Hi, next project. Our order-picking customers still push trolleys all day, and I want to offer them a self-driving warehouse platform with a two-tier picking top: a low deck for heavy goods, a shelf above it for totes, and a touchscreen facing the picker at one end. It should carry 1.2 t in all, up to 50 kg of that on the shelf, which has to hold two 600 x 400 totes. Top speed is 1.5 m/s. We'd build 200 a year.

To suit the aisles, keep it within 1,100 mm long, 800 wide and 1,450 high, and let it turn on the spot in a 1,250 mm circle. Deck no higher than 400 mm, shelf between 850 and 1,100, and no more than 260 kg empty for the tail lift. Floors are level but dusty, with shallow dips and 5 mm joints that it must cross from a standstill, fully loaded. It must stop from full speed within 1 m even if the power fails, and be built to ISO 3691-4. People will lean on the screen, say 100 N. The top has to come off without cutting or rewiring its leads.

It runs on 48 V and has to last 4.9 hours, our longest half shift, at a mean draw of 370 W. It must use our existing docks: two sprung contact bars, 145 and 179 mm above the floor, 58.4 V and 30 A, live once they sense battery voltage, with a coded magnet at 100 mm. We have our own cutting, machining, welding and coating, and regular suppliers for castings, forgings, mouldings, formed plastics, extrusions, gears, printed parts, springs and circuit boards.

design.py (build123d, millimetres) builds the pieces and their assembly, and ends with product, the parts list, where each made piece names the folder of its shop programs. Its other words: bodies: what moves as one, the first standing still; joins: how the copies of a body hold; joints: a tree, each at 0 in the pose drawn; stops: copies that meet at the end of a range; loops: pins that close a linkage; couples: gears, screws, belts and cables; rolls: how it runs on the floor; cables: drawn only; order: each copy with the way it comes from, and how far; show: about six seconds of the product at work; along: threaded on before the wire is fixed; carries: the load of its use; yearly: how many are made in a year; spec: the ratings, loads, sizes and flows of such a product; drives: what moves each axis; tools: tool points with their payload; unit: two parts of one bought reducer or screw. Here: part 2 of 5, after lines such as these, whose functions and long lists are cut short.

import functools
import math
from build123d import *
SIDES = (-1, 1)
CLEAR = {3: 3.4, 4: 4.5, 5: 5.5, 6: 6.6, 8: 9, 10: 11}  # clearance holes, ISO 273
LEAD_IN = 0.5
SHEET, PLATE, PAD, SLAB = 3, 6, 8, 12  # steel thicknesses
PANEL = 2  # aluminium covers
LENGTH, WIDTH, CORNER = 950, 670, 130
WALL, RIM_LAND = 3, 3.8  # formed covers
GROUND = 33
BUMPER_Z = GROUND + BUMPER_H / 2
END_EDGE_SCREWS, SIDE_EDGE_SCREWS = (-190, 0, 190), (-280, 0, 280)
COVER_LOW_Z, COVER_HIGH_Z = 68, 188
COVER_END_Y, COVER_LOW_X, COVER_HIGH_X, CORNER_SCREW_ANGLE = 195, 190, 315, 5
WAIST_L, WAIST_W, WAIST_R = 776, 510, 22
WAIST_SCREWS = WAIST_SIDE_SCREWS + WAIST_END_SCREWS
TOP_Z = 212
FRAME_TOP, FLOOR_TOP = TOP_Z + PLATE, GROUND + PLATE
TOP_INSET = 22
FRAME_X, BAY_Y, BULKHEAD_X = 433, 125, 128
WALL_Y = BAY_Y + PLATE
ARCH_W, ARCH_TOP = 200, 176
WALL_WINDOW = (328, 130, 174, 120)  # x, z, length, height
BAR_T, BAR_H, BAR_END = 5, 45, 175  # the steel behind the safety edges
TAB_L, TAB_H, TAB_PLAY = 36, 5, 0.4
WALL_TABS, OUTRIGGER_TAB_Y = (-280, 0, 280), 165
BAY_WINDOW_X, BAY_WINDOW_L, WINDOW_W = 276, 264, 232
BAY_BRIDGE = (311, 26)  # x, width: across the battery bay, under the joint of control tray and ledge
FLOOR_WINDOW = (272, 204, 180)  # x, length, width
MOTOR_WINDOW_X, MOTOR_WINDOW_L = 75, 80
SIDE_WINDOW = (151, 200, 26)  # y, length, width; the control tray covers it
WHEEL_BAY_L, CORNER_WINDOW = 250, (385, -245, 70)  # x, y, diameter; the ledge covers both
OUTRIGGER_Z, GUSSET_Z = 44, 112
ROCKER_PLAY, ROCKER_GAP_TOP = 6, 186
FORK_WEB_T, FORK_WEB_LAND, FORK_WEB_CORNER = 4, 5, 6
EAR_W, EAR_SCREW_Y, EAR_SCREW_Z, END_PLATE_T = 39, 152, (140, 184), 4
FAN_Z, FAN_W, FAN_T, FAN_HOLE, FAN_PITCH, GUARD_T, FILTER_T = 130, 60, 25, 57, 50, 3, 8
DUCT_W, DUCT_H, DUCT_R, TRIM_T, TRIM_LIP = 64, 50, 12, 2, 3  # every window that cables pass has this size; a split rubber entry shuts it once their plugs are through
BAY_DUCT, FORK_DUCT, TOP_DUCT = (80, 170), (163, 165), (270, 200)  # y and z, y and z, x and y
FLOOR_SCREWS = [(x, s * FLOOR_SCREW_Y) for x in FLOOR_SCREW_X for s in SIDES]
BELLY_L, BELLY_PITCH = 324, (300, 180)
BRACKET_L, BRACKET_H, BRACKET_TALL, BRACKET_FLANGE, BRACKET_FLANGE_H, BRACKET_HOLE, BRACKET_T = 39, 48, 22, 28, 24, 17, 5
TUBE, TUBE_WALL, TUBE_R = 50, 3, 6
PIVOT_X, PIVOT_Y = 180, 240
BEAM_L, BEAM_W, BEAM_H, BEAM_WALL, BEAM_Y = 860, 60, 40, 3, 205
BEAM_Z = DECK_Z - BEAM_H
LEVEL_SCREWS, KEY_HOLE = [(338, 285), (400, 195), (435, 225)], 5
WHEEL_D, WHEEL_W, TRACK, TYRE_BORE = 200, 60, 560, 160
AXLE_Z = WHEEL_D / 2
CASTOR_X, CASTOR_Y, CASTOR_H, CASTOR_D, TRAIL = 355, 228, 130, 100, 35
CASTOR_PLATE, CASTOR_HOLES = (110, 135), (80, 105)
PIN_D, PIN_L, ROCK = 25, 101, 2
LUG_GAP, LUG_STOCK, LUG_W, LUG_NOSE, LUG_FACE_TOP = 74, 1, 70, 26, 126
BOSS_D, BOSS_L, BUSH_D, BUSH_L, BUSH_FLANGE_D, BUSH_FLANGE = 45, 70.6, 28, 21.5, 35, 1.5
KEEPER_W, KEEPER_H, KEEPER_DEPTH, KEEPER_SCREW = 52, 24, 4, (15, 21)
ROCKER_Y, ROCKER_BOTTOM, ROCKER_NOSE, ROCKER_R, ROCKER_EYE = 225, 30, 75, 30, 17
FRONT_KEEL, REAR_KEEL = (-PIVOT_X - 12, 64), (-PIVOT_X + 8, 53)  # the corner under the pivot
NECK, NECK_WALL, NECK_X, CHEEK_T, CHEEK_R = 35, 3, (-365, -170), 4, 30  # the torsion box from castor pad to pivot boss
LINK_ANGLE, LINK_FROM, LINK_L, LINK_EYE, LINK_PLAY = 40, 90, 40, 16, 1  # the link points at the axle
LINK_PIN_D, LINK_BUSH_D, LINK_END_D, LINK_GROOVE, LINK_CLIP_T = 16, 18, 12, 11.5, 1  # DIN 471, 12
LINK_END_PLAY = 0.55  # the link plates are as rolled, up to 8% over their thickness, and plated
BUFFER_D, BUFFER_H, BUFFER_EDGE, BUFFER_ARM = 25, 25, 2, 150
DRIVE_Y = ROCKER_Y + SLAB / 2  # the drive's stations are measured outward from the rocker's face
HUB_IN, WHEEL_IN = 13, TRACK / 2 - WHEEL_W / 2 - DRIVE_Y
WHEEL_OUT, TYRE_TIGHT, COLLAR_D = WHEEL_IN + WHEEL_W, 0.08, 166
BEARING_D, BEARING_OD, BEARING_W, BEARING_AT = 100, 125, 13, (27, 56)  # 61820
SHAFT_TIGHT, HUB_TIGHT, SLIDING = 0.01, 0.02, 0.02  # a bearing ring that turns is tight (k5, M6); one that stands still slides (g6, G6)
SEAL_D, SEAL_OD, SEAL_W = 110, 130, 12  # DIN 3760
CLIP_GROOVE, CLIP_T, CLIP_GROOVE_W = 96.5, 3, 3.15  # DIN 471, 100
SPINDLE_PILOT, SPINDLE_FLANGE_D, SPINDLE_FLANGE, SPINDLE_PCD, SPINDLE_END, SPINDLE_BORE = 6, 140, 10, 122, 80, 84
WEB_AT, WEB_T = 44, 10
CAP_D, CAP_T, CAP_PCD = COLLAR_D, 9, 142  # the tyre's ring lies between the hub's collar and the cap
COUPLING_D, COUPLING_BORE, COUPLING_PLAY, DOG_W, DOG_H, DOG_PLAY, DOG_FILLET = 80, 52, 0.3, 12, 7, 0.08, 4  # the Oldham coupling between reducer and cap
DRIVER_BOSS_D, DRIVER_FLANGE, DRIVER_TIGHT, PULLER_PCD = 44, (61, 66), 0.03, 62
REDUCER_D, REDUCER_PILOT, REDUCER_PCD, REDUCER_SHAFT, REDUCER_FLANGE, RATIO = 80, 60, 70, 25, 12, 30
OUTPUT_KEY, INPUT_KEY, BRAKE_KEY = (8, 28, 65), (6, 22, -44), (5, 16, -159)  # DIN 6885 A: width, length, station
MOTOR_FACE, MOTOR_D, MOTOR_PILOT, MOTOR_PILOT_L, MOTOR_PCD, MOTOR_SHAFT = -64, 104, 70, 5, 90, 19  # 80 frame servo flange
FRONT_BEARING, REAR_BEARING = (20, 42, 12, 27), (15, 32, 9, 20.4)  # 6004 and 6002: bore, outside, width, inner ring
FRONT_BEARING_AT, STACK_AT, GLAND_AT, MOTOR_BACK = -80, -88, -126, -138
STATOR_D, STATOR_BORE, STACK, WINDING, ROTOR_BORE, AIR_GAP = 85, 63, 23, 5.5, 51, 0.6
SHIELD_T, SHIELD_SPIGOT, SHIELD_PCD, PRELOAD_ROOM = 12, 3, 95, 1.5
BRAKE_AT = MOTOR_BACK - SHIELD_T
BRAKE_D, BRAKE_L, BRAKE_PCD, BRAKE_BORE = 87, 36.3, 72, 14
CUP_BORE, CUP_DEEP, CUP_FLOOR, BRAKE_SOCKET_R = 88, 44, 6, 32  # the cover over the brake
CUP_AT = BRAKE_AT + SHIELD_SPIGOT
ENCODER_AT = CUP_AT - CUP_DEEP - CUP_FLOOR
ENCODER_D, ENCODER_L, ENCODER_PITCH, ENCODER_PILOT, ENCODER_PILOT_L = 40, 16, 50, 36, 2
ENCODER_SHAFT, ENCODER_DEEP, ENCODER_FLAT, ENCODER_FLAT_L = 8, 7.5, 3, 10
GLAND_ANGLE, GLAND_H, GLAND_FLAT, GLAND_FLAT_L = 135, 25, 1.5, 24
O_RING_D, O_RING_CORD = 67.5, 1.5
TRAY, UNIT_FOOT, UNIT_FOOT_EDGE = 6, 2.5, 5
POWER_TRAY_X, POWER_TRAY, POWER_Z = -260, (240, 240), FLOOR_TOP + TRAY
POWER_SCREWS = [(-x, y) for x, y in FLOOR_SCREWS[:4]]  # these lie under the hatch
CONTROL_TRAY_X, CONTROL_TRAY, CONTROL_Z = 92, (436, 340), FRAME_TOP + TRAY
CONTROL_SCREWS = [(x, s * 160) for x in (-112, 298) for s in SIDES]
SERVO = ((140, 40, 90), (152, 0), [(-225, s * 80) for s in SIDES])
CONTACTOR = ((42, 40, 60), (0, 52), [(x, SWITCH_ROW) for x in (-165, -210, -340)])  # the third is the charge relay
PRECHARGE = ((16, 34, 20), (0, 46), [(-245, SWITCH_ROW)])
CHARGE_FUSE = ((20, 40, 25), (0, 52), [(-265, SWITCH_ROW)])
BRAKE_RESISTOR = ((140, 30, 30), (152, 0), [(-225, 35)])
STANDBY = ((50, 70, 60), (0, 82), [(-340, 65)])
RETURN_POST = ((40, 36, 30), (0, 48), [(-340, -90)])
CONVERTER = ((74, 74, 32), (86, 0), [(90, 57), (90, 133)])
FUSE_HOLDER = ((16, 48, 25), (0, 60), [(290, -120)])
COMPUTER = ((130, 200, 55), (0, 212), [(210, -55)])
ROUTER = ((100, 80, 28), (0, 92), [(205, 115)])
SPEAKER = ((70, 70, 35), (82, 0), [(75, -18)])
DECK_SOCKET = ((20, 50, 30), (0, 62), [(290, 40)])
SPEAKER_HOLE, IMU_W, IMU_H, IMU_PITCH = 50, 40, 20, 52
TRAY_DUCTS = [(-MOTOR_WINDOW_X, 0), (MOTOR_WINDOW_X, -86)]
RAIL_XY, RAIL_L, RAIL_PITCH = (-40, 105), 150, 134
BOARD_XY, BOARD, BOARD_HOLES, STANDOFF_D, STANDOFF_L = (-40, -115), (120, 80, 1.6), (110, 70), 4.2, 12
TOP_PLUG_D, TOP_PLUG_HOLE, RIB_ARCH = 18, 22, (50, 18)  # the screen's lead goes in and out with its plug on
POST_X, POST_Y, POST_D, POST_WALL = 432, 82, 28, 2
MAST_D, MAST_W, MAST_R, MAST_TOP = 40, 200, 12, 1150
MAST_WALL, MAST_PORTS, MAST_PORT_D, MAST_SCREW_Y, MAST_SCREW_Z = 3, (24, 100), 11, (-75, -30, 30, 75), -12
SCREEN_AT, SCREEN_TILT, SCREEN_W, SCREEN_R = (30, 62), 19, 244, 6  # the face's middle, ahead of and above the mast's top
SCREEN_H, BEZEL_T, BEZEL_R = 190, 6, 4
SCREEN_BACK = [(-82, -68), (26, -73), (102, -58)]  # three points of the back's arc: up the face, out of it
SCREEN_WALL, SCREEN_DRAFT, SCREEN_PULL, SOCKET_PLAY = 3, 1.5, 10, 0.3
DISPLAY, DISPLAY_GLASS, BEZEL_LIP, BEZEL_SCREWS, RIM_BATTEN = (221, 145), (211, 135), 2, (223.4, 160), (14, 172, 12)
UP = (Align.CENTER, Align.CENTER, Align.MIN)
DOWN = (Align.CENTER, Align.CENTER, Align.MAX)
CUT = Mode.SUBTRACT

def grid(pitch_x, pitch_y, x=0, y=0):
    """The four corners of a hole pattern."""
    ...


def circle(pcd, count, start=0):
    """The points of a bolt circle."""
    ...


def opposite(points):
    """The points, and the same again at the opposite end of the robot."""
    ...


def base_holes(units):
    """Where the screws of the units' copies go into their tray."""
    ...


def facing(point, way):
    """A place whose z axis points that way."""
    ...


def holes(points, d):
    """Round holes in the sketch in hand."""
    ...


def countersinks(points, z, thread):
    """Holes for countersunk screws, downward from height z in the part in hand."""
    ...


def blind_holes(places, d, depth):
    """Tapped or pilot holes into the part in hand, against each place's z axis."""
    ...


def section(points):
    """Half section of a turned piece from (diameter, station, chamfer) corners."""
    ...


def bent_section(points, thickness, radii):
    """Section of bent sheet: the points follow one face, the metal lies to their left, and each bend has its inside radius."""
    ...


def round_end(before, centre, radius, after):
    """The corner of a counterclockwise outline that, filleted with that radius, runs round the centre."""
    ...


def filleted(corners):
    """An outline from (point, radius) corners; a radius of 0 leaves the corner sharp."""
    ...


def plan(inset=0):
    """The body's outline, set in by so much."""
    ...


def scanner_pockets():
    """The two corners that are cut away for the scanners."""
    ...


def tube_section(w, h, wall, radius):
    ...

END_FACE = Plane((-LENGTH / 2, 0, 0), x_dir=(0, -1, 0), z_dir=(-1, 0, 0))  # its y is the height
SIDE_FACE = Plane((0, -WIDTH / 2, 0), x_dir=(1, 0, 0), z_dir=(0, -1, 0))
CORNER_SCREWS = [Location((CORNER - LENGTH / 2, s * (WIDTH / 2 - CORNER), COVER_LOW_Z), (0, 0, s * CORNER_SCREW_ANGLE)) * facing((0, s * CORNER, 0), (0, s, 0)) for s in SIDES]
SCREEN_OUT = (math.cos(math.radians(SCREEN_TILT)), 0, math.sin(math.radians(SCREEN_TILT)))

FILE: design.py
SCREEN_FACE = Plane((SCREEN_AT[0], 0, SCREEN_AT[1]), x_dir=(0, 1, 0), z_dir=SCREEN_OUT)  # from the mast's top
ON_MAST = SCREEN_FACE.location.inverse()
MOULD_WAY = Vector(0, -math.sin(math.radians(SCREEN_PULL)), math.cos(math.radians(SCREEN_PULL)))
HOUSING_SCREWS = [facing((MAST_D / 2 + SOCKET_PLAY + SCREEN_WALL, y, MAST_SCREW_Z), (1, 0, 0)) for y in MAST_SCREW_Y]
HOUSING_HOLES = [*[(ON_MAST * place, 4.6) for place in HOUSING_SCREWS], (ON_MAST * Pos(0, POST_Y, SCREEN_WALL), TOP_PLUG_HOLE)]


@functools.cache
def screen_body(inset):
    """The housing's outside or, with an inset, the room in it; the mast stands in a recess of its back."""
    lean, grow = math.tan(math.radians(SCREEN_DRAFT)), SOCKET_PLAY + inset
    with BuildSketch() as recess:
        Polygon(*[(x, s * (MAST_W / 2 + grow + (MAST_D / 2 - x) * lean)) for x, s in ((MAST_D / 2 + grow, -1), (MAST_D / 2 + grow, 1), (-2 * MAST_D, 1), (-2 * MAST_D, -1))], align=None)
        fillet(recess.vertices().group_by(Axis.X)[-1], MAST_R + inset)
    with BuildPart() as body:
        with BuildSketch(Plane.YZ):
            with BuildLine():
                Polyline(SCREEN_BACK[-1], (SCREEN_H / 2, -BEZEL_T), (-SCREEN_H / 2, -BEZEL_T), SCREEN_BACK[0])
                ThreePointArc(*SCREEN_BACK)
            make_face()
            if inset:
                offset(amount=-inset, kind=Kind.INTERSECTION)
        extrude(amount=SCREEN_W / 2, both=True)
        for s in SIDES:
            split(bisect_by=Plane((s * (SCREEN_W / 2 - inset), 0, -BEZEL_T), z_dir=(-s, 0, lean)))
        fillet(body.edges() - body.faces().sort_by(Axis.Z)[-1].edges(), SCREEN_R - inset)
        if inset:
            extrude(body.faces().sort_by(Axis.Z)[-1], inset / MOULD_WAY.Z, dir=MOULD_WAY)
        extrude(ON_MAST * Pos(0, 0, inset) * recess.sketch, -SCREEN_H / 2, mode=CUT)
    return body.part


def make_screen_housing():
    with BuildPart() as housing:
        add(screen_body(0))
        add(screen_body(SCREEN_WALL), mode=CUT)
        for place, d in HOUSING_HOLES:
            blind_holes([place], d, SCREEN_WALL)
    return housing.part


def make_screen_batten():
    """Bonded into the housing; it takes the bezel's screws and clamps the display's rim."""
    with BuildPart() as batten:
        Box(*RIM_BATTEN, align=DOWN)
        blind_holes([Pos(0, s * BEZEL_SCREWS[1] / 2) for s in SIDES], 3, RIM_BATTEN[2])
    return batten.part


def bezel_opening(size):
    with BuildSketch() as opening:
        RectangleRounded(size[0] + 0.8, size[1] + 0.8, 4.5)
    return opening.sketch


def make_screen_bezel():
    with BuildPart() as bezel:
        with BuildSketch():
            RectangleRounded(SCREEN_W, SCREEN_H, SCREEN_R)
        extrude(amount=-BEZEL_T)
        fillet(bezel.edges().group_by(Axis.Z)[-1], BEZEL_R)
        extrude(bezel_opening(DISPLAY_GLASS), -BEZEL_T, mode=CUT)
        extrude(Pos(0, 0, -BEZEL_LIP) * bezel_opening(DISPLAY), -BEZEL_T, mode=CUT)
        countersinks(grid(*BEZEL_SCREWS), 0, 3)
    return bezel.part


def make_display():
    with BuildPart() as display:
        with BuildSketch():
            RectangleRounded(*DISPLAY_GLASS, 4.5)
        extrude(amount=-BEZEL_LIP)
        with BuildSketch(Plane.XY.offset(-BEZEL_LIP)):
            RectangleRounded(*DISPLAY, 4.5)
        extrude(amount=BEZEL_LIP - BEZEL_T)
        with Locations((0, 0, -BEZEL_T)):
            Box(205, 130, 8, align=DOWN)
            Box(90, 60, 22, align=DOWN)  # controller, with its socket behind
    return display.part


# ---- Frame: laser-cut plates, tabbed into the top plate and welded

BUFFERS = [(t * BUFFER_ARM - PIVOT_X, s * ROCKER_Y) for s in SIDES for t in SIDES]
GUSSET_X, OUTRIGGER_X = (PIVOT_X + t * (LUG_W + PLATE) / 2 for t in SIDES)  # they close each fork's sides
LUG_REACH = LUG_GAP / 2 - LUG_STOCK + PAD  # from the middle of a fork to its outer faces
LUG_SHOULDER = LUG_FACE_TOP + 6  # the lugs' straight edges, their welds and the plates between them begin here
BAR_Y, BAR_X = WIDTH / 2 - WALL - BAR_T, LENGTH / 2 - WALL - BAR_T  # the bumper bars' inner faces
IMU_SCREWS = [(0, s * IMU_PITCH / 2) for s in SIDES]


def tabs(stations):
    """Tabs on the upper edge of the upright plate in hand."""
    with Locations(*[(u, TOP_Z) for u in stations]):
        Rectangle(TAB_L, 2 * TAB_H)


def ducts(points, rotation=0):
    """Windows for cables in the sketch in hand."""
    with Locations(*points):
        RectangleRounded(DUCT_W, DUCT_H, DUCT_R, rotation, mode=CUT)


def make_top_plate():
    """Parts the electrics from the wheel wells: every window but the power bay's lies under the control tray or the ledge, or holds a cable entry."""
    with BuildPart() as plate:
        with BuildSketch():
            add(plan(TOP_INSET))
            add(scanner_pockets(), mode=CUT)
            for x, length in ((BAY_WINDOW_X, BAY_WINDOW_L), (MOTOR_WINDOW_X, MOTOR_WINDOW_L)):
                with Locations((-x, 0), (x, 0)):
                    RectangleRounded(length, WINDOW_W, 8, mode=CUT)
            with Locations((BAY_BRIDGE[0], 0)):
                Rectangle(BAY_BRIDGE[1], WINDOW_W)
            with Locations(*[(0, s * SIDE_WINDOW[0]) for s in SIDES]):
                SlotOverall(*SIDE_WINDOW[1:], mode=CUT)
            ducts(opposite([TOP_DUCT]))
            with Locations(*[(0, s * WIDTH / 2) for s in SIDES]):
                RectangleRounded(WHEEL_BAY_L, WIDTH - WAIST_W, 15, mode=CUT)  # over the wheels
            holes(opposite([CORNER_WINDOW[:2]]), CORNER_WINDOW[2])
            with Locations(*[(x, s * (BAY_Y + PLATE / 2)) for x in WALL_TABS for s in SIDES]):
                Rectangle(TAB_L + TAB_PLAY, PLATE + TAB_PLAY, mode=CUT)
            with Locations(*grid(2 * OUTRIGGER_X, 2 * OUTRIGGER_TAB_Y), *grid(2 * GUSSET_X, 2 * OUTRIGGER_TAB_Y), *[(s * BULKHEAD_X, 0) for s in SIDES]):
                Rectangle(PLATE + TAB_PLAY, TAB_L + TAB_PLAY, mode=CUT)
            with Locations(*[p for t in SIDES for p in grid(2 * PIVOT_X, 2 * (PIVOT_Y + t * (LUG_REACH - PAD / 2)))]):
                Rectangle(TAB_L + TAB_PLAY, PAD + TAB_PLAY, mode=CUT)
            holes(grid(2 * PIVOT_X, 2 * BEAM_Y + TUBE / 2), 9)  # the supports' vents
            holes(BUFFERS, 6)
            holes(CONTROL_SCREWS, 5)
            holes(opposite(WAIST_SCREWS) + IMU_SCREWS, 4)
        extrude(amount=PLATE)
        countersinks(opposite(LEVEL_SCREWS), PLATE, 5)
    return plate.part


def make_frame_wall():
    """Its toes reach the bumper bars. It is closed beside the power bay, against the castor's spray."""
    half = [(BAR_X, GROUND), (BAR_X, GROUND + BAR_H), (FRAME_X, GUSSET_Z), (FRAME_X, TOP_Z)]
    with BuildPart() as wall:
        with BuildSketch():
            Polygon(*half, *[(-x, z) for x, z in half[::-1]], align=None)
            tabs(WALL_TABS)
            RectangleRounded(ARCH_W, 2 * ARCH_TOP, 50, mode=CUT)  # over the motor
            with Locations(WALL_WINDOW[:2]):
                RectangleRounded(*WALL_WINDOW[2:], 20, mode=CUT)
        extrude(amount=PLATE / 2, both=True)
    return wall.part


def make_bulkhead():
    """The front one carries the outlet fan; the same holes in the rear one take the battery's connector."""
    with BuildPart() as bulkhead:
        with BuildSketch():
            with Locations((0, (FLOOR_TOP + TOP_Z) / 2)):
                Rectangle(2 * BAY_Y, TOP_Z - FLOOR_TOP)
            tabs([0])
            holes([(0, FAN_Z)], FAN_HOLE)
            holes(grid(FAN_PITCH, FAN_PITCH, 0, FAN_Z), 4)
            ducts([(s * BAY_DUCT[0], BAY_DUCT[1]) for s in SIDES])
        extrude(amount=PLATE / 2, both=True)
    return bulkhead.part


def make_floor():
    """Runs on to the end cover, where it backs the safety edge between the bumper bars."""
    with BuildPart() as floor:
        with BuildSketch():
            with Locations((BULKHEAD_X - PLATE, 0)):
                Rectangle(BAR_X + BAR_T - BULKHEAD_X + PLATE, 2 * BAY_Y, align=(Align.MIN, Align.CENTER))
            with Locations((FLOOR_WINDOW[0], 0)):
                RectangleRounded(*FLOOR_WINDOW[1:], 20, mode=CUT)
            holes(FLOOR_SCREWS + grid(*BELLY_PITCH)[2:], 4)
        extrude(amount=PLATE)
    return floor.part


def make_belly_plate():
    """Closes the drive bay from below."""
    with BuildPart() as belly:
        with BuildSketch():
            RectangleRounded(BELLY_L, 2 * WALL_Y, 8)
            holes(grid(*BELLY_PITCH), CLEAR[5])
        extrude(amount=-PANEL)
    return belly.part


def make_bumper_bar():
    """Lies inside the covers from the wall round the corner to the outrigger. It backs the safety edges and takes the covers' lower screws."""
    x, y = -BAR_X - BAR_T, -BAR_Y - BAR_T
    end, side = END_FACE.offset(-WALL).location, SIDE_FACE.offset(-WALL).location
    with BuildPart() as bar:
        extrude(Pos(0, 0, GROUND) * bent_section([(x, -BAY_Y), (x, y), (-BAR_END, y)], BAR_T, [CORNER - WALL - BAR_T]), BAR_H, dir=(0, 0, 1))
        blind_holes([end * Pos(COVER_END_Y, COVER_LOW_Z), side * Pos(-COVER_LOW_X, COVER_LOW_Z), CORNER_SCREWS[0] * Pos(0, 0, -WALL)], 5, 2 * BAR_T)
        blind_holes([end * Pos(END_EDGE_SCREWS[-1], BUMPER_Z), side * Pos(SIDE_EDGE_SCREWS[0], BUMPER_Z)], 12, BAR_T)  # for the heads of the edges' screws
    return bar.part


def make_mirrored_bumper_bar():
    with BuildPart() as bar:
        add(make_bumper_bar())
        mirror(about=Plane.XZ, mode=Mode.REPLACE)
    return bar.part


def fork_side(corners):
    """An upright plate from the wall outward that bridges the rocker and its neck tube; x runs across the robot and y is the height.
    Between the lugs it ends above their milled faces, so that the cutter runs out under it."""
    inner, outer = ROCKER_Y - SLAB / 2 - ROCKER_PLAY, DRIVE_Y + NECK + ROCKER_PLAY
    with BuildPart() as plate:
        with BuildSketch():
            Polygon((WALL_Y, TOP_Z), (WALL_Y, GUSSET_Z), (PIVOT_Y - LUG_REACH, GUSSET_Z), (PIVOT_Y - LUG_REACH, LUG_SHOULDER), (PIVOT_Y + LUG_REACH, LUG_SHOULDER), *corners, align=None)
            tabs([OUTRIGGER_TAB_Y])
            with Locations(((inner + outer) / 2, 0)):
                RectangleRounded(outer - inner, 2 * ROCKER_GAP_TOP, 6, mode=CUT)
            ducts([FORK_DUCT], 90)
        extrude(amount=PLATE / 2, both=True)
    return plate.part


def make_outrigger():
    """Reaches on to the bumper bar."""
    return fork_side([(BAR_Y - 20, OUTRIGGER_Z), (BAR_Y, OUTRIGGER_Z), (BAR_Y, TOP_Z - 14), (WIDTH / 2 - TOP_INSET, TOP_Z)])


def make_fork_gusset():
    return fork_side([(PIVOT_Y + LUG_REACH, TOP_Z)])


def make_fork_web():
    """Welded in all round over the rocker. With top plate, outrigger and gusset it makes a closed box from lug to lug, which takes the twist
    of the wheel's pull and side force. Its cut corners pass the fork's welds and vent the box"""
    with BuildPart() as web:
        with BuildSketch() as outline:
            Rectangle(LUG_W, LUG_GAP - 2 * LUG_STOCK)
            chamfer(outline.vertices(), FORK_WEB_CORNER)
        extrude(amount=FORK_WEB_T)
    return web.part


def make_pivot_lug():
    """Its inner face, z = 0, is milled to the fork's width after welding; y is the height. The keeper's holes serve on the outer lug."""
    left, right = ((s * LUG_W / 2, LUG_SHOULDER) for s in SIDES)
    nose = round_end(left, (0, AXLE_Z), LUG_NOSE, right)
    with BuildPart() as lug:
        with BuildSketch(Plane.XY.offset(-LUG_STOCK)):
            add(filleted([(left, 0), (nose, LUG_NOSE), (right, 0), ((LUG_W / 2, TOP_Z), 0), ((-LUG_W / 2, TOP_Z), 0)]))
            tabs([0])
            holes([(s * KEEPER_SCREW[0], AXLE_Z + KEEPER_SCREW[1]) for s in SIDES], 6)
        extrude(amount=PAD)
        Box(2 * LUG_W, 2 * LUG_FACE_TOP, LUG_STOCK, align=DOWN, mode=CUT)
        with Locations((0, AXLE_Z, PAD - LUG_STOCK)):
            CounterSinkHole(PIN_D / 2, PIN_D / 2 + LEAD_IN, counter_sink_angle=90)
    return lug.part


def make_ear():
    with BuildPart() as ear:
        with BuildSketch():
            with Locations((WALL_Y + EAR_W / 2, (GUSSET_Z + TOP_Z) / 2)):
                Rectangle(EAR_W, TOP_Z - GUSSET_Z)
            holes([(EAR_SCREW_Y, z) for z in EAR_SCREW_Z], 6)
        extrude(amount=PLATE / 2, both=True)
    return ear.part


def make_cover_bracket():
    """The cover lies on y = 0, with its screw at the origin."""
    angle = bent_section([(BRACKET_FLANGE - BRACKET_HOLE, 0), (-BRACKET_HOLE, 0), (-BRACKET_HOLE, -BRACKET_L)], BRACKET_T, [BRACKET_T])
    with BuildPart() as bracket:
        extrude(angle, BRACKET_FLANGE_H / 2, both=True)
        with Locations((BRACKET_T / 2 - BRACKET_HOLE, BRACKET_TALL / 2 - BRACKET_L, 0)):
            Box(BRACKET_T, BRACKET_TALL, BRACKET_H)
        blind_holes([facing((0, 0, 0), (0, 1, 0))], 5, BRACKET_T)
    return bracket.part


def make_deck_support():
    with BuildPart() as support:
        extrude(tube_section(TUBE, TUBE, TUBE_WALL, TUBE_R), BEAM_Z - SLAB - FRAME_TOP)
    return support.part


def make_support_cap():
    with BuildPart() as cap:
        with BuildSketch():
            RectangleRounded(TUBE - 2, TUBE - 2, TUBE_R)
            holes([(0, 0)], 10)
        extrude(amount=-SLAB)
    return cap.part


# ---- Rockers and castors
# On each side a front rocker carries the drive wheel and a castor, and a rear rocker the other castor; a link makes the rear one bear on the axle too.
# So each side's three wheels stay down over a dip or sill, the drive wheels get half of the weight, and the body stands on four pivots, 360 apart along it and 480 across.
# Fully laden a drive wheel bears 3400 N, and 2880 N while its brake pulls 1200 N going forward: that takes a friction of 0.42.
# On a twisted floor, with the whole load on two opposite pivots, a castor bears 400 kg.

LINK_EYES = [(r * math.cos(math.radians(LINK_ANGLE)), AXLE_Z + r * math.sin(math.radians(LINK_ANGLE))) for r in (LINK_FROM, LINK_FROM + LINK_L)]


# The height of a rocker's back, which meets a buffer's rim at each end of its travel
LANDING = AXLE_Z + (TOP_Z - BUFFER_H - AXLE_Z) * math.cos(math.radians(ROCK)) - (BUFFER_ARM + BUFFER_D / 2 - BUFFER_EDGE) * math.sin(math.radians(ROCK))
PAD_TOP = CASTOR_H + SLAB


def rocker(corners, eye, back_x):
    """A rocker's plate, with its castor toward -x and y as the height. The corners run from under the pivot toward the link's eye."""
    heel, tip = CASTOR_PLATE[0] / 2 - CASTOR_X, 8 - CASTOR_PLATE[0] / 2 - CASTOR_X
    castor_end = [(BUFFERS[0][0] - 15, LANDING), (tip, PAD_TOP + 12), (tip, PAD_TOP), (heel, PAD_TOP), (heel, CASTOR_H + 1)]
    nose = round_end(corners[-1], eye, ROCKER_EYE, (back_x, LANDING))
    with BuildPart() as plate:
        with BuildSketch():
            add(filleted([*[(p, ROCKER_R) for p in corners], (nose, ROCKER_EYE), ((back_x, LANDING), ROCKER_R), *[(p, 0) for p in castor_end]]))
            holes([(-PIVOT_X, AXLE_Z)], BOSS_D + 0.4)
        extrude(amount=SLAB / 2, both=True)
        with Locations((*eye, SLAB / 2)):
            CounterSinkHole(LINK_BUSH_D / 2, LINK_BUSH_D / 2 + LEAD_IN, counter_sink_angle=90)
    return plate.part


def make_rocker_plate():
    belly = [FRONT_KEEL, (-ROCKER_NOSE - 35, FRONT_KEEL[1]), (10 - ROCKER_NOSE, ROCKER_BOTTOM), (ROCKER_NOSE, ROCKER_BOTTOM)]
    with BuildPart() as plate:
        add(rocker(belly, LINK_EYES[0], BUFFERS[1][0] + 20))
        with BuildSketch():
            with Locations((0, AXLE_Z)):
                Circle(BEARING_D / 2)
                with PolarLocations(SPINDLE_PCD / 2, 6):
                    Circle(CLEAR[8] / 2)
        extrude(amount=SLAB, both=True, mode=CUT)
    return plate.part


def make_rear_rocker_plate():
    return rocker([REAR_KEEL], (-LINK_EYES[1][0], LINK_EYES[1][1]), 12 - GUSSET_X)


def make_castor_pad():
    with BuildPart() as pad:
        with BuildSketch():
            RectangleRounded(*CASTOR_PLATE, 12)
            holes(grid(*CASTOR_HOLES), 10)
        extrude(amount=SLAB)
    return pad.part


def make_neck_tube():
    """Welded on the castor pad and along the rocker's outer face: the closed section carries the twist of a castor that trails sideways."""
    with BuildPart() as tube:
        extrude(Plane.YZ * tube_section(NECK, NECK, NECK_WALL, TUBE_R), (NECK_X[1] - NECK_X[0]) / 2, both=True)
    return tube.part


def make_neck_cheek():
    """Leads that twist from the tube's outer wall into the boss, at the origin; y is the height."""
    top = PAD_TOP + NECK - TUBE_R - CHEEK_T - AXLE_Z
    with BuildPart() as cheek:
        with BuildSketch():
            Circle(CHEEK_R)
            Polygon((-CHEEK_R, 0), (CHEEK_R, 0), (NECK_X[1] + PIVOT_X - CHEEK_T, top), (-CHEEK_R, top), align=None)
            holes([(0, 0)], BOSS_D + 0.4)
        extrude(amount=CHEEK_T / 2, both=True)
    return cheek.part


def make_link_plate():
    with BuildPart() as plate:
        with BuildSketch():
            SlotCenterToCenter(LINK_L, 2 * LINK_EYE)
        extrude(amount=PLATE)
        with Locations(*[(s * LINK_L / 2, 0, PLATE) for s in SIDES]):
            CounterSinkHole(LINK_END_D / 2, LINK_END_D / 2 + LEAD_IN, counter_sink_angle=90)
    return plate.part


# The link's stations run both ways from the rockers' mid plane; each plate lies between the pins' shoulders and their circlips.
LINK_SHOULDER = SLAB / 2 + LINK_PLAY
LINK_CLIP_AT, LINK_FIT, LINK_END_FIT = LINK_SHOULDER + PLATE + LINK_END_PLAY, LINK_PIN_D - 0.04, LINK_END_D - 0.05
LINK_HALF = [(LINK_FIT, LINK_SHOULDER, LEAD_IN), (LINK_END_FIT, LINK_SHOULDER), (LINK_END_FIT, LINK_SHOULDER + PLATE + 4.5, 1), (0, LINK_SHOULDER + PLATE + 4.5)]
LINK_PIN = [*[(d, -z, *edge) for d, z, *edge in LINK_HALF[::-1]], *LINK_HALF]
LINK_GROOVES = [(s * LINK_CLIP_AT, s * (LINK_CLIP_AT + LINK_CLIP_T + 0.1)) for s in SIDES]


def make_link_pin():
    with BuildPart() as pin:
        revolve(section(LINK_PIN), Axis.Z)
        for stations in LINK_GROOVES:
            groove(LINK_END_D, LINK_GROOVE, min(stations), LINK_CLIP_T + 0.1)
    return pin.part


BOSS = [(BUSH_D, -BOSS_L / 2, 1), (BOSS_D, -BOSS_L / 2, 1), (BOSS_D, BOSS_L / 2, 1), (BUSH_D, BOSS_L / 2, 1)]


def make_pivot_boss():
    with BuildPart() as boss:
        revolve(section(BOSS), Axis.Z)
    return boss.part


def make_pivot_bush():
    """Sold oversize for an H7 seat, and drawn as pressed in."""
    with BuildPart() as bush:
        revolve(section([(PIN_D, BUSH_FLANGE - BUSH_L), (BUSH_D, BUSH_FLANGE - BUSH_L, 0.6), (BUSH_D, 0), (BUSH_FLANGE_D, 0), (BUSH_FLANGE_D, BUSH_FLANGE), (PIN_D, BUSH_FLANGE, 0.6)]), Axis.Z)
    return bush.part


PIN_FIT, PIN_IN, KEEPER_AT = PIN_D - 0.04, -LUG_REACH - 2, LUG_REACH
KEEPER_SLOT = SHEET + 0.4
PIN = [(0, PIN_IN), (PIN_FIT, PIN_IN, 1.5), (PIN_FIT, PIN_IN + PIN_L, 1), (0, PIN_IN + PIN_L)]


def make_pivot_pin():
    with BuildPart() as pin:
        revolve(section(PIN), Axis.Z)
        with Locations((0, PIN_D / 2, KEEPER_AT + SHEET / 2)):
            Box(PIN_D, 2 * KEEPER_DEPTH, KEEPER_SLOT, mode=CUT)
    return pin.part


def make_keeper():
    with BuildPart() as keeper:
        with BuildSketch():
            with Locations((0, PIN_D / 2 - KEEPER_DEPTH + 0.2 + KEEPER_H / 2)):
                RectangleRounded(KEEPER_W, KEEPER_H, 3)
            holes([(s * KEEPER_SCREW[0], KEEPER_SCREW[1]) for s in SIDES], CLEAR[6])
        extrude(amount=SHEET)
    return keeper.part


def make_buffer():
    with BuildPart() as buffer:
        revolve(section([(0, -BUFFER_H), (BUFFER_D, -BUFFER_H, BUFFER_EDGE), (BUFFER_D, 0), (6, 0), (6, PLATE, 0.5), (0, PLATE)]), Axis.Z)
    return buffer.part


def make_castor_plate():
    """The castor's plate and fork have their origin on the floor under the swivel."""
    with BuildPart() as plate:
        with BuildSketch(Plane.XY.offset(CASTOR_H)):
            RectangleRounded(*CASTOR_PLATE, 12)
            holes(grid(*CASTOR_HOLES), CLEAR[10])
        extrude(amount=-PAD)
        revolve(section([(50, CASTOR_H - 18), (90, CASTOR_H - 18, 2), (90, CASTOR_H - PAD), (50, CASTOR_H - PAD)]), Axis.Z)  # ball race
    return plate.part

def make_castor_fork():
    race = CASTOR_H - 18
    with BuildPart() as fork:
        revolve(section([(0, race - 8), (86, race - 8, 2), (86, race - 0.05), (49.9, race - 0.05), (49.9, CASTOR_H - PAD - 0.5), (0, CASTOR_H - PAD - 0.5)]), Axis.Z)
        with BuildSketch(Plane.XZ):
            Polygon((-36, race - 7), (TRAIL - 14, CASTOR_D / 2 - 14), (TRAIL + 20, CASTOR_D / 2), (40, race - 7), align=None)
            with Locations((TRAIL, CASTOR_D / 2)):
                Circle(21)
            holes([(TRAIL, CASTOR_D / 2)], 20.1)
        extrude(amount=7.5, both=True)
    return fork.part


def make_castor_wheels():
    half = [(20, 7.6), (34, 7.6), (34, 8), (CASTOR_D, 8, 3), (CASTOR_D, 38, 3), (80, 38), (76, 34), (36, 34), (32, 38), (0, 38)]
    with BuildPart() as wheels:
        revolve(section([*[(d, -z, *edge) for d, z, *edge in half[::-1]], *half]), Axis.Z)
    return wheels.part


# ---- Wheel drive; z is the station along the axle, outward from the rocker's face

SEAL_AT = HUB_IN + SEAL_W
CLIP_AT = BEARING_AT[1] + BEARING_W
SPINDLE_SEAT, HUB_SEAT, HUB_D = BEARING_D - SLIDING, BEARING_OD - HUB_TIGHT, TYRE_BORE + TYRE_TIGHT
SPINDLE = [(SPINDLE_BORE, -SPINDLE_PILOT, 1), (BEARING_D - 0.04, -SPINDLE_PILOT, 1), (BEARING_D - 0.04, 0), (SPINDLE_FLANGE_D, 0, LEAD_IN), (SPINDLE_FLANGE_D, SPINDLE_FLANGE, LEAD_IN),
           (SEAL_D, SPINDLE_FLANGE), (SEAL_D, SEAL_AT), (SEAL_D - 4, BEARING_AT[0]), (SPINDLE_SEAT, BEARING_AT[0]), (SPINDLE_SEAT, SPINDLE_END, 1),
           (SPINDLE_BORE, SPINDLE_END, 1), (SPINDLE_BORE, WEB_AT + WEB_T), (REDUCER_PILOT, WEB_AT + WEB_T), (REDUCER_PILOT, WEB_AT, LEAD_IN), (SPINDLE_BORE, WEB_AT)]


def groove(outer, root, start, width):
    """A ring groove in the turned part in hand."""
    revolve(section([(root, start), (outer + 1, start), (outer + 1, start + width), (root, start + width)]), Axis.Z, mode=CUT)


def make_spindle():
    """Hollow stub axle: the wheel runs on it and the reducer sits inside."""
    with BuildPart() as spindle:
        revolve(section(SPINDLE), Axis.Z)
        groove(BEARING_D, CLIP_GROOVE, CLIP_AT, CLIP_GROOVE_W)
        blind_holes([facing((*p, 0), (0, 0, -1)) for p in circle(SPINDLE_PCD, 6)], 8, SPINDLE_FLANGE)
        blind_holes([Pos(*p, WEB_AT + WEB_T) for p in circle(REDUCER_PCD, 4, 45)], CLEAR[6], WEB_T)
    return spindle.part


HUB = [(SEAL_OD, HUB_IN, 1), (COLLAR_D, HUB_IN, 1), (COLLAR_D, WHEEL_IN), (HUB_D, WHEEL_IN), (HUB_D, WHEEL_OUT, 1), (HUB_SEAT, WHEEL_OUT, 1),
       (HUB_SEAT, BEARING_AT[0]), (BEARING_OD - 6, BEARING_AT[0]), (BEARING_OD - 6, SEAL_AT), (SEAL_OD, SEAL_AT)]


def make_hub():
    with BuildPart() as hub:
        revolve(section(HUB), Axis.Z)
        blind_holes([Pos(*p, WHEEL_OUT) for p in circle(CAP_PCD, 6)], 6, 14)
    return hub.part


def make_tyre():
    """A press-on band: cast polyurethane, bonded by its maker to a steel ring. A worn one is pressed off the hub and the bearings stay in."""
    with BuildPart() as tyre:
        revolve(section([(TYRE_BORE, WHEEL_IN, LEAD_IN), (WHEEL_D, WHEEL_IN, 4), (WHEEL_D, WHEEL_OUT, 4), (TYRE_BORE, WHEEL_OUT, LEAD_IN)]), Axis.Z)
    return tyre.part


SPACER_AT = BEARING_AT[0] + BEARING_W
SPACER = [(BEARING_OD - 7, SPACER_AT), (BEARING_OD - 0.2, SPACER_AT, LEAD_IN), (BEARING_OD - 0.2, BEARING_AT[1], LEAD_IN), (BEARING_OD - 7, BEARING_AT[1])]
INNER_SPACER = [(BEARING_D + 0.3, SPACER_AT, 1), (BEARING_D + 7, SPACER_AT), (BEARING_D + 7, SPACER_AT + 6), (BEARING_OD - 8.4, SPACER_AT + 6), (BEARING_OD - 8.4, BEARING_AT[1] - 6),
                (BEARING_D + 7, BEARING_AT[1] - 6), (BEARING_D + 7, BEARING_AT[1]), (BEARING_D + 0.3, BEARING_AT[1], 1)]


def make_bearing_spacer():
    with BuildPart() as spacer:
        revolve(section(SPACER), Axis.Z)
    return spacer.part


def make_inner_spacer():
    """Between the inner rings, so that no push goes through the balls; its rib centres it until the spindle is in."""
    with BuildPart() as spacer:
        revolve(section(INNER_SPACER), Axis.Z)
    return spacer.part


CAP_OUT, CAP_PILOT_AT = WHEEL_OUT + CAP_T, CLIP_AT + 0.2
CAP_FLOOR, OUTPUT_AT, OUTPUT_D = SPINDLE_END + 2, WEB_AT + 5, REDUCER_SHAFT + SHAFT_TIGHT
OUTPUT_END, DRIVER_BORE, DOG_FIT = CAP_FLOOR - 1, OUTPUT_D - DRIVER_TIGHT, DOG_W - DOG_PLAY
CAP = [(0, CAP_FLOOR), (BEARING_OD - 7, CAP_FLOOR), (BEARING_OD - 7, CAP_PILOT_AT), (HUB_SEAT - 0.05, CAP_PILOT_AT, LEAD_IN), (HUB_SEAT - 0.05, WHEEL_OUT),
       (CAP_D, WHEEL_OUT), (CAP_D, CAP_OUT, 1), (0, CAP_OUT)]
DRIVER = [(DRIVER_BORE, OUTPUT_AT, LEAD_IN), (DRIVER_BOSS_D, OUTPUT_AT, LEAD_IN), (DRIVER_BOSS_D, DRIVER_FLANGE[0]), (COUPLING_D, DRIVER_FLANGE[0], LEAD_IN), (COUPLING_D, DRIVER_FLANGE[1] + DOG_H),
          (DRIVER_BOSS_D, DRIVER_FLANGE[1] + DOG_H), (DRIVER_BOSS_D, OUTPUT_END, LEAD_IN), (DRIVER_BORE, OUTPUT_END, LEAD_IN)]
RING_FACES = (DRIVER_FLANGE[1] + COUPLING_PLAY, CAP_FLOOR - COUPLING_PLAY)
RING = [(COUPLING_BORE, RING_FACES[0], LEAD_IN), (COUPLING_D, RING_FACES[0], LEAD_IN), (COUPLING_D, RING_FACES[1], LEAD_IN), (COUPLING_BORE, RING_FACES[1], LEAD_IN)]
KEY_H = {8: 7, 6: 6, 5: 5}  # DIN 6885
KEYWAY = {8: 3.3, 6: 2.8, 5: 2.3}  # depth in the hub
KEY_SEAT = {8: 4, 6: 3.5, 5: 3}  # depth in the shaft


def keyway(bore, width, start, end):
    """A keyway toward +x in the hub in hand."""
    with Locations((0, 0, start)):
        Box(bore / 2 + KEYWAY[width], width, end - start, align=(Align.MIN, Align.CENTER, Align.MIN), mode=CUT)


def key_outline(key):
    with BuildSketch() as outline:
        SlotOverall(key[1], key[0])
    return outline.sketch


def key_place(shaft, key):
    """The floor of a key's seat, on the +x side of its shaft."""
    return Location(Plane((shaft / 2 - KEY_SEAT[key[0]], 0, key[2]), x_dir=(0, 0, 1), z_dir=(1, 0, 0)))


def make_key(key):
    with BuildPart() as steel:
        extrude(key_outline(key), KEY_H[key[0]])
    return steel.part


# The wheel's bearings alone carry it. An Oldham coupling passes the torque: its ring slides along x on the driver's dogs and along y on the cap's,

def driver_gaps():
    """What is milled off the driver's flange, beside its two dogs."""
    with BuildSketch() as gaps:
        Circle(COUPLING_D / 2 + DOG_W)
        Circle(DRIVER_BOSS_D / 2, mode=CUT)
        Rectangle(2 * COUPLING_D, DOG_FIT, mode=CUT)
        fillet([corner for corner in gaps.vertices() if abs(corner.X) < DRIVER_BOSS_D / 2], DOG_FILLET)
    return gaps.sketch


def make_coupling_driver():
    """Drawn onto the reducer's shaft by that shaft's centre thread, so tight that the key only backs the fit up; two M6 take a puller."""
    with BuildPart() as driver:
        revolve(section(DRIVER), Axis.Z)
        extrude(Pos(0, 0, DRIVER_FLANGE[1]) * driver_gaps(), DOG_H, mode=CUT)
        keyway(REDUCER_SHAFT, OUTPUT_KEY[0], OUTPUT_AT, OUTPUT_END)
        blind_holes([Pos(*p, DRIVER_FLANGE[1]) for p in circle(PULLER_PCD, 2, 90)], 6, DRIVER_FLANGE[1] - DRIVER_FLANGE[0])
    return driver.part


def make_coupling_ring():
    with BuildPart() as ring:
        revolve(section(RING), Axis.Z)
        with Locations((0, 0, RING_FACES[0])):
            Box(2 * COUPLING_D, DOG_W, DOG_H, align=UP, mode=CUT)
        with Locations((0, 0, RING_FACES[1])):
            Box(DOG_W, 2 * COUPLING_D, DOG_H, align=DOWN, mode=CUT)
    return ring.part


def cap_dogs():
    with BuildSketch() as dogs:
        with Locations(*[(0, s * (COUPLING_D + COUPLING_BORE - 2) / 4) for s in SIDES]):
            RectangleRounded(DOG_FIT, (COUPLING_D - COUPLING_BORE) / 2, 1)
    return dogs.sketch


def make_hub_cap():
    """Takes the coupling's torque on two dogs and carries it to the hub by the friction of its flange; its pilot keeps the bearings' outer rings in."""
    with BuildPart() as cap:
        revolve(section(CAP), Axis.Z)
        extrude(Pos(0, 0, CAP_FLOOR) * cap_dogs(), -DOG_H)
        blind_holes([Pos(*p, CAP_OUT) for p in circle(CAP_PCD, 6)], CLEAR[6], CAP_T)
    return cap.part


def make_ring(bore, outside, width):
    with BuildPart() as ring:
        revolve(section([(bore, 0), (outside, 0), (outside, width), (bore, width)]), Axis.Z)
    return ring.part


def make_bearing(bore, outside, width, inner):
    """The inner ring, and the outer ring with balls and seals."""
    with BuildPart() as outer:
        revolve(section([(inner + 0.4, 0), (outside, 0, 0.3), (outside, width, 0.3), (inner + 0.4, width)]), Axis.Z)
    return make_ring(bore, inner, width), outer.part


def make_hub_seal():
    """Its rubber rim is sold oversize and its lip undersize; drawn as fitted."""
    with BuildPart() as seal:
        revolve(section([(SEAL_D + 2, 0), (SEAL_OD, 0, 0.5), (SEAL_OD, SEAL_W, 1), (SEAL_OD - 5, SEAL_W), (SEAL_OD - 5, 3), (SEAL_D + 5, 3), (SEAL_D + 5, 9), (SEAL_D, 8), (SEAL_D, 7)]), Axis.Z)
    return seal.part


def make_circlip(root, outside, thickness, mouth):
    with BuildPart() as clip:
        with BuildSketch():
            Circle(outside / 2)
            Circle(root / 2, mode=CUT)
            Rectangle(outside, mouth, align=(Align.MIN, Align.CENTER), mode=CUT)
        extrude(amount=thickness)
    return clip.part


SUN_END = -10  # where the reducer's input meets its planet carrier
INPUT_MOUTH = MOTOR_FACE + MOTOR_PILOT_L + 2


def make_reducer_case():
    flange = MOTOR_FACE + REDUCER_FLANGE
    with BuildPart() as case:
        revolve(section([(MOTOR_PILOT, MOTOR_FACE, LEAD_IN), (MOTOR_D, MOTOR_FACE, 1), (MOTOR_D, flange, 1), (REDUCER_D, flange), (REDUCER_D, WEB_AT, LEAD_IN), (REDUCER_PILOT - 0.04, WEB_AT),
                         (REDUCER_PILOT - 0.04, WEB_AT + 4, LEAD_IN), (30.1, WEB_AT + 4), (30.1, 12), (60.1, 12), (60.1, SUN_END - 10), (34.1, SUN_END - 10),
                         (34.1, INPUT_MOUTH - 0.1), (28, INPUT_MOUTH - 0.1), (28, MOTOR_FACE + MOTOR_PILOT_L + 0.5), (MOTOR_PILOT, MOTOR_FACE + MOTOR_PILOT_L + 0.5)]), Axis.Z)
        blind_holes([Pos(*p, WEB_AT) for p in circle(REDUCER_PCD, 4, 45)], 6, 14)
        blind_holes([Pos(*p, flange) for p in circle(MOTOR_PCD, 4, 45)], CLEAR[5], REDUCER_FLANGE)
    return case.part


SHAFT_END = INPUT_KEY[2] + INPUT_KEY[1] / 2 + 3


def make_reducer_input():
    with BuildPart() as hub:
        revolve(section([(MOTOR_SHAFT, INPUT_MOUTH, LEAD_IN), (34, INPUT_MOUTH), (34, SUN_END - 10), (14, SUN_END - 10), (14, SUN_END), (0, SUN_END), (0, SHAFT_END + 2), (MOTOR_SHAFT, SHAFT_END + 2)]), Axis.Z)
        keyway(MOTOR_SHAFT, INPUT_KEY[0], INPUT_MOUTH, SHAFT_END + 2)
    return hub.part


def make_reducer_output():
    with BuildPart() as shaft:
        revolve(section([(0, SUN_END + 0.5), (60, SUN_END + 0.5), (60, 11.9), (30, 11.9), (30, OUTPUT_AT), (OUTPUT_D, OUTPUT_AT), (OUTPUT_D, OUTPUT_END, 1), (0, OUTPUT_END)]), Axis.Z)
        blind_holes([Pos(0, 0, OUTPUT_END)], 10, 22)  # DIN 332 D, M10
        extrude(key_place(REDUCER_SHAFT, OUTPUT_KEY) * key_outline(OUTPUT_KEY), OUTPUT_KEY[0], mode=CUT)
    return shaft.part


FRONT_SEAT_D, FRONT_SEAT_END = FRONT_BEARING[1] + SLIDING, FRONT_BEARING_AT + FRONT_BEARING[2]  # the front bearing slides in, with retaining compound
STATOR_SEAT = STATOR_D + 0.05
O_RING_AT, O_RING_GROOVE = MOTOR_FACE + 1, 2
MOTOR_HOUSING = [(STATOR_SEAT, MOTOR_BACK, LEAD_IN), (MOTOR_D, MOTOR_BACK, LEAD_IN), (MOTOR_D, MOTOR_FACE, LEAD_IN), (MOTOR_PILOT - 0.04, MOTOR_FACE), (MOTOR_PILOT - 0.04, MOTOR_FACE + MOTOR_PILOT_L, LEAD_IN),
                 (FRONT_BEARING[1] - 6, MOTOR_FACE + MOTOR_PILOT_L), (FRONT_BEARING[1] - 6, FRONT_SEAT_END), (FRONT_SEAT_D, FRONT_SEAT_END), (FRONT_SEAT_D, FRONT_BEARING_AT, LEAD_IN),
                 (STATOR_D - 2.4, FRONT_BEARING_AT), (STATOR_D - 2.4, STACK_AT), (STATOR_SEAT, STACK_AT)]
GLAND_WAY = (math.cos(math.radians(GLAND_ANGLE)), math.sin(math.radians(GLAND_ANGLE)), 0)
GLAND_PLACE = facing(Vector(GLAND_WAY) * (MOTOR_D / 2 - GLAND_FLAT) + Vector(0, 0, GLAND_AT), GLAND_WAY)


def make_motor_housing():
    with BuildPart() as housing:
        revolve(section(MOTOR_HOUSING), Axis.Z)
        groove(MOTOR_PILOT, O_RING_D, O_RING_AT, O_RING_GROOVE)
        blind_holes([Pos(*p, MOTOR_FACE) for p in circle(MOTOR_PCD, 4, 45)], 5, 10)
        blind_holes([facing((*p, MOTOR_BACK), (0, 0, -1)) for p in circle(SHIELD_PCD, 4)], 4, 13)
        with Locations(Rot(0, 0, GLAND_ANGLE) * Pos(MOTOR_D / 2, 0, MOTOR_BACK)):
            Box(2 * GLAND_FLAT, MOTOR_D, GLAND_FLAT_L, align=UP, mode=CUT)  # the gland seals on this flat
        blind_holes([GLAND_PLACE], 16, MOTOR_D / 4)
    return housing.part


REAR_SEAT_D, REAR_SEAT = REAR_BEARING[1] + SLIDING, MOTOR_BACK + SHIELD_SPIGOT  # G6: the rear bearing slides, pushed by a wave spring
REAR_BEARING_AT = REAR_SEAT - REAR_BEARING[2]
PRELOAD_AT = REAR_BEARING_AT - PRELOAD_ROOM
SHIELD = [(REAR_BEARING[1] - 6, BRAKE_AT), (CUP_BORE - 0.04, BRAKE_AT, LEAD_IN), (CUP_BORE - 0.04, CUP_AT), (MOTOR_D, CUP_AT), (MOTOR_D, MOTOR_BACK), (STATOR_D, MOTOR_BACK), (STATOR_D, REAR_SEAT, LEAD_IN),
          (REAR_SEAT_D, REAR_SEAT, LEAD_IN), (REAR_SEAT_D, PRELOAD_AT), (REAR_BEARING[1] - 6, PRELOAD_AT)]
BRAKE_SCREWS = circle(BRAKE_PCD, 3, 30)


def make_motor_shield():
    """Steel, since the brake's disc rubs on its back."""
    with BuildPart() as shield:
        revolve(section(SHIELD), Axis.Z)
        blind_holes([Pos(*p, MOTOR_BACK) for p in circle(SHIELD_PCD, 4)], CLEAR[4], SHIELD_T)
        blind_holes([facing((*p, BRAKE_AT), (0, 0, -1)) for p in BRAKE_SCREWS], 4, SHIELD_T + SHIELD_SPIGOT)
    return shield.part


def make_wave_spring():
    return make_ring(REAR_BEARING[1] - 5.5, REAR_BEARING[1] - 0.4, PRELOAD_ROOM)


FRONT_JOURNAL, REAR_JOURNAL, ENCODER_FIT = FRONT_BEARING[0] + SHAFT_TIGHT, REAR_BEARING[0] + SHAFT_TIGHT, ENCODER_SHAFT - 0.02
ROTOR_AT, ROTOR_L, SHAFT_TAIL, BRAKE_HUB_END = STACK_AT + 2, STACK + 4, ENCODER_AT - ENCODER_DEEP, BRAKE_AT - 21
SHAFT = [(0, SHAFT_TAIL), (ENCODER_FIT, SHAFT_TAIL, LEAD_IN), (ENCODER_FIT, BRAKE_HUB_END - 10), (BRAKE_BORE - 0.02, BRAKE_HUB_END - 10, LEAD_IN), (BRAKE_BORE - 0.02, REAR_BEARING_AT - 2),
         (REAR_JOURNAL, REAR_BEARING_AT - 1), (REAR_JOURNAL, REAR_SEAT), (REAR_BEARING[3] - 1, REAR_SEAT), (REAR_BEARING[3] - 1, ROTOR_AT - ROTOR_L),
         (ROTOR_BORE - 0.03, ROTOR_AT - ROTOR_L, LEAD_IN), (ROTOR_BORE - 0.03, ROTOR_AT), (ROTOR_BORE + 3, ROTOR_AT), (ROTOR_BORE + 3, ROTOR_AT + 3), (FRONT_BEARING[3] - 2, ROTOR_AT + 3),
         (FRONT_BEARING[3] - 2, FRONT_BEARING_AT), (FRONT_JOURNAL, FRONT_BEARING_AT), (FRONT_JOURNAL, FRONT_SEAT_END + 1), (MOTOR_SHAFT - 0.02, FRONT_SEAT_END + 2),
         (MOTOR_SHAFT - 0.02, SHAFT_END, LEAD_IN), (0, SHAFT_END)]


def make_motor_shaft():
    with BuildPart() as shaft:
        revolve(section(SHAFT), Axis.Z)
        for d, key in ((MOTOR_SHAFT, INPUT_KEY), (BRAKE_BORE, BRAKE_KEY)):
            extrude(key_place(d, key) * key_outline(key), key[0], mode=CUT)
        with Locations((ENCODER_FLAT, 0, SHAFT_TAIL)):
            Box(ENCODER_SHAFT, ENCODER_SHAFT, ENCODER_FLAT_L, align=(Align.MIN, Align.CENTER, Align.MIN), mode=CUT)  # drives the encoder's disc
        blind_holes([facing((0, 0, SHAFT_TAIL), (0, 0, -1))], 3, 8)
    return shaft.part


def make_stator():
    with BuildPart() as stack:
        with BuildSketch():
            Circle(STATOR_D / 2)
            Circle(STATOR_BORE / 2, mode=CUT)
            with PolarLocations(STATOR_BORE / 2, 18):
                Rectangle(2.4, 1.2, mode=CUT)  # slot mouths
        extrude(amount=-STACK)
    return stack.part


def make_end_winding():
    with BuildPart() as winding:
        revolve(section([(STATOR_BORE + 2.6, 0), (STATOR_D - 4.4, 0), (STATOR_D - 4.4, WINDING, 1.6), (STATOR_BORE + 2.6, WINDING, 1.6)]), Axis.Z)
    return winding.part


def make_rotor():
    with BuildPart() as rotor:
        with BuildSketch():
            Circle(STATOR_BORE / 2 - AIR_GAP)
            Circle(ROTOR_BORE / 2, mode=CUT)
            with PolarLocations(STATOR_BORE / 2 - AIR_GAP, 20):
                Rectangle(6, 0.5, mode=CUT)  # between the magnets
        extrude(amount=-ROTOR_L)
    return rotor.part


def make_brake_body():
    """Coil body and armature plate; it hangs from the shield's face at z = 0."""
    with BuildPart() as body:
        revolve(section([(25, -BRAKE_L), (BRAKE_D, -BRAKE_L, 1), (BRAKE_D, -11.5), (BRAKE_D - 6, -11.5), (BRAKE_D - 6, -11), (BRAKE_D - 1, -11), (BRAKE_D - 1, -6), (25, -6)]), Axis.Z)
        with Locations(*BRAKE_SCREWS):
            Cylinder(4, 7, align=DOWN)  # spacer sleeves
        blind_holes([Pos(*p) for p in BRAKE_SCREWS], 4.3, BRAKE_L)
    return body.part


def make_brake_disc():
    with BuildPart() as disc:
        revolve(section([(BRAKE_BORE, -18), (24, -18), (24, -5.95), (BRAKE_PCD - 10, -5.95), (BRAKE_PCD - 10, -0.05), (BRAKE_BORE, -0.05)]), Axis.Z)
        keyway(BRAKE_BORE, BRAKE_KEY[0], -18, 0)
    return disc.part


ENCODER_SCREWS = [(s * ENCODER_PITCH / 2, 0) for s in SIDES]
BRAKE_SOCKET = facing((0, BRAKE_SOCKET_R, ENCODER_AT), (0, 0, -1))
CUP = [(ENCODER_SHAFT + 20, ENCODER_AT + ENCODER_PILOT_L), (ENCODER_PILOT, ENCODER_AT + ENCODER_PILOT_L), (ENCODER_PILOT, ENCODER_AT, LEAD_IN), (MOTOR_D, ENCODER_AT, LEAD_IN), (MOTOR_D, CUP_AT),
       (CUP_BORE, CUP_AT, LEAD_IN), (CUP_BORE, CUP_AT - CUP_DEEP), (ENCODER_SHAFT + 20, CUP_AT - CUP_DEEP)]


def make_brake_cover():
    """Shuts the brake in. It stands on the shield's spigot and centres the encoder's case in its recess."""
    with BuildPart() as cover:
        revolve(section(CUP), Axis.Z)
        blind_holes([Pos(*p, CUP_AT) for p in circle(SHIELD_PCD, 4)], CLEAR[4], CUP_AT - ENCODER_AT)
        blind_holes([facing((*p, ENCODER_AT), (0, 0, -1)) for p in ENCODER_SCREWS], 3, CUP_FLOOR)
        blind_holes([BRAKE_SOCKET], 8, CUP_FLOOR)
    return cover.part


def make_brake_socket():
    """With the angled plug of the brake's lead."""
    with BuildPart() as socket:
        revolve(section([(0, -CUP_FLOOR), (8, -CUP_FLOOR, LEAD_IN), (8, 0), (10, 0), (10, 16, 1), (0, 16)]), Axis.Z)
        with BuildSketch():
            RegularPolygon(5.5, 6, major_radius=False)
        extrude(amount=3)
    return socket.part


def make_encoder_case():
    pilot = ENCODER_PILOT - 0.02
    with BuildPart() as case:
        with BuildSketch():
            SlotCenterToCenter(ENCODER_PITCH, 9)
            Circle(ENCODER_D / 2 - 2, mode=CUT)
            holes(ENCODER_SCREWS, CLEAR[3])
        extrude(amount=-3)
        revolve(section([(10, -ENCODER_L), (ENCODER_D, -ENCODER_L), (ENCODER_D, 0), (pilot, 0), (pilot, ENCODER_PILOT_L - 0.5, 0.3), (14.6, ENCODER_PILOT_L - 0.5), (14.6, -2), (33, -2),
                         (33, 2 - ENCODER_L), (10, 2 - ENCODER_L)]), Axis.Z)
    return case.part


def make_encoder_cap():
    """Shuts the way to the disc's screw."""
    with BuildPart() as cap:
        revolve(section([(0, -1), (14, -1), (14, 0), (10, 0), (10, 2, 0.3), (0, 2)]), Axis.Z)
    return cap.part


def make_encoder_disc():
    """Its hub has a flat in its bore, and is screwed against the shaft's end."""
    floor = -ENCODER_DEEP - 2
    with BuildPart() as disc:
        revolve(section([(CLEAR[3], floor), (14, floor), (14, -7), (32, -7), (32, -6), (14, -6), (14, 1), (ENCODER_SHAFT, 1), (ENCODER_SHAFT, -ENCODER_DEEP), (CLEAR[3], -ENCODER_DEEP)]), Axis.Z)
        with Locations((ENCODER_FLAT + 0.02, 0, -ENCODER_DEEP)):
            Box(2, 6, ENCODER_DEEP + 1, align=(Align.MIN, Align.CENTER, Align.MIN))
    return disc.part


def make_o_ring():
    with BuildPart() as ring:
        Torus((O_RING_D + O_RING_CORD) / 2, O_RING_CORD / 2)
    return ring.part


def make_gland():
    with BuildPart() as gland:
        revolve(section([(9, -8), (16, -8), (16, 0), (15.2, 0), (15.2, 5.5), (21.2, 5.5), (21.2, 20), (15.2, GLAND_H), (9, GLAND_H)]), Axis.Z)
        with BuildSketch():
            RegularPolygon(9.5, 6, major_radius=False)
            Circle(4.5, mode=CUT)
        extrude(amount=3.5)
    return gland.part


# ---- Trays and mounts

POWER_UNITS = (SERVO, CONTACTOR, PRECHARGE, CHARGE_FUSE, BRAKE_RESISTOR, STANDBY, RETURN_POST)
CONTROL_UNITS = (CONVERTER, FUSE_HOLDER, COMPUTER, ROUTER, SPEAKER, DECK_SOCKET)
RAIL_SCREWS = [(RAIL_XY[0] + s * RAIL_PITCH / 2, RAIL_XY[1]) for s in SIDES]
BOARD_POSTS = [(k * BOARD_HOLES[0] / 2, s * BOARD_HOLES[1] / 2) for k in (-1, 0, 1) for s in SIDES]
BOARD_SCREWS = [(BOARD_XY[0] + x, BOARD_XY[1] + y) for x, y in BOARD_POSTS]


def make_power_tray():
    """Lies on the floor of the front bay, which takes the drives' heat. Its units are screwed on from above."""
    with BuildPart() as tray:
        with BuildSketch():
            with Locations((POWER_TRAY_X, 0)):
                RectangleRounded(*POWER_TRAY, 8)
            holes(POWER_SCREWS, CLEAR[4])
            holes(base_holes(POWER_UNITS), 4)
        extrude(amount=TRAY)
    return tray.part


def make_control_tray():
    with BuildPart() as tray:
        with BuildSketch():
            with Locations((CONTROL_TRAY_X, 0)):
                RectangleRounded(*CONTROL_TRAY, 8)
            RectangleRounded(IMU_W + 10, IMU_PITCH + 22, 6, mode=CUT)
            ducts(TRAY_DUCTS)
            holes(SPEAKER[2], SPEAKER_HOLE)
            holes(CONTROL_SCREWS, CLEAR[5])
            holes(RAIL_SCREWS + base_holes(CONTROL_UNITS), 4)
            holes(BOARD_SCREWS, STANDOFF_D)
        extrude(amount=TRAY)
    return tray.part


def make_interface_board():
    """Fuses the 24 V branches, switches lights and fans, and reads the charge relay's contact."""
    with BuildPart() as board:
        with BuildSketch():
            Rectangle(*BOARD[:2])
            holes(BOARD_POSTS, 3.2)
        extrude(amount=BOARD[2])
    return board.part
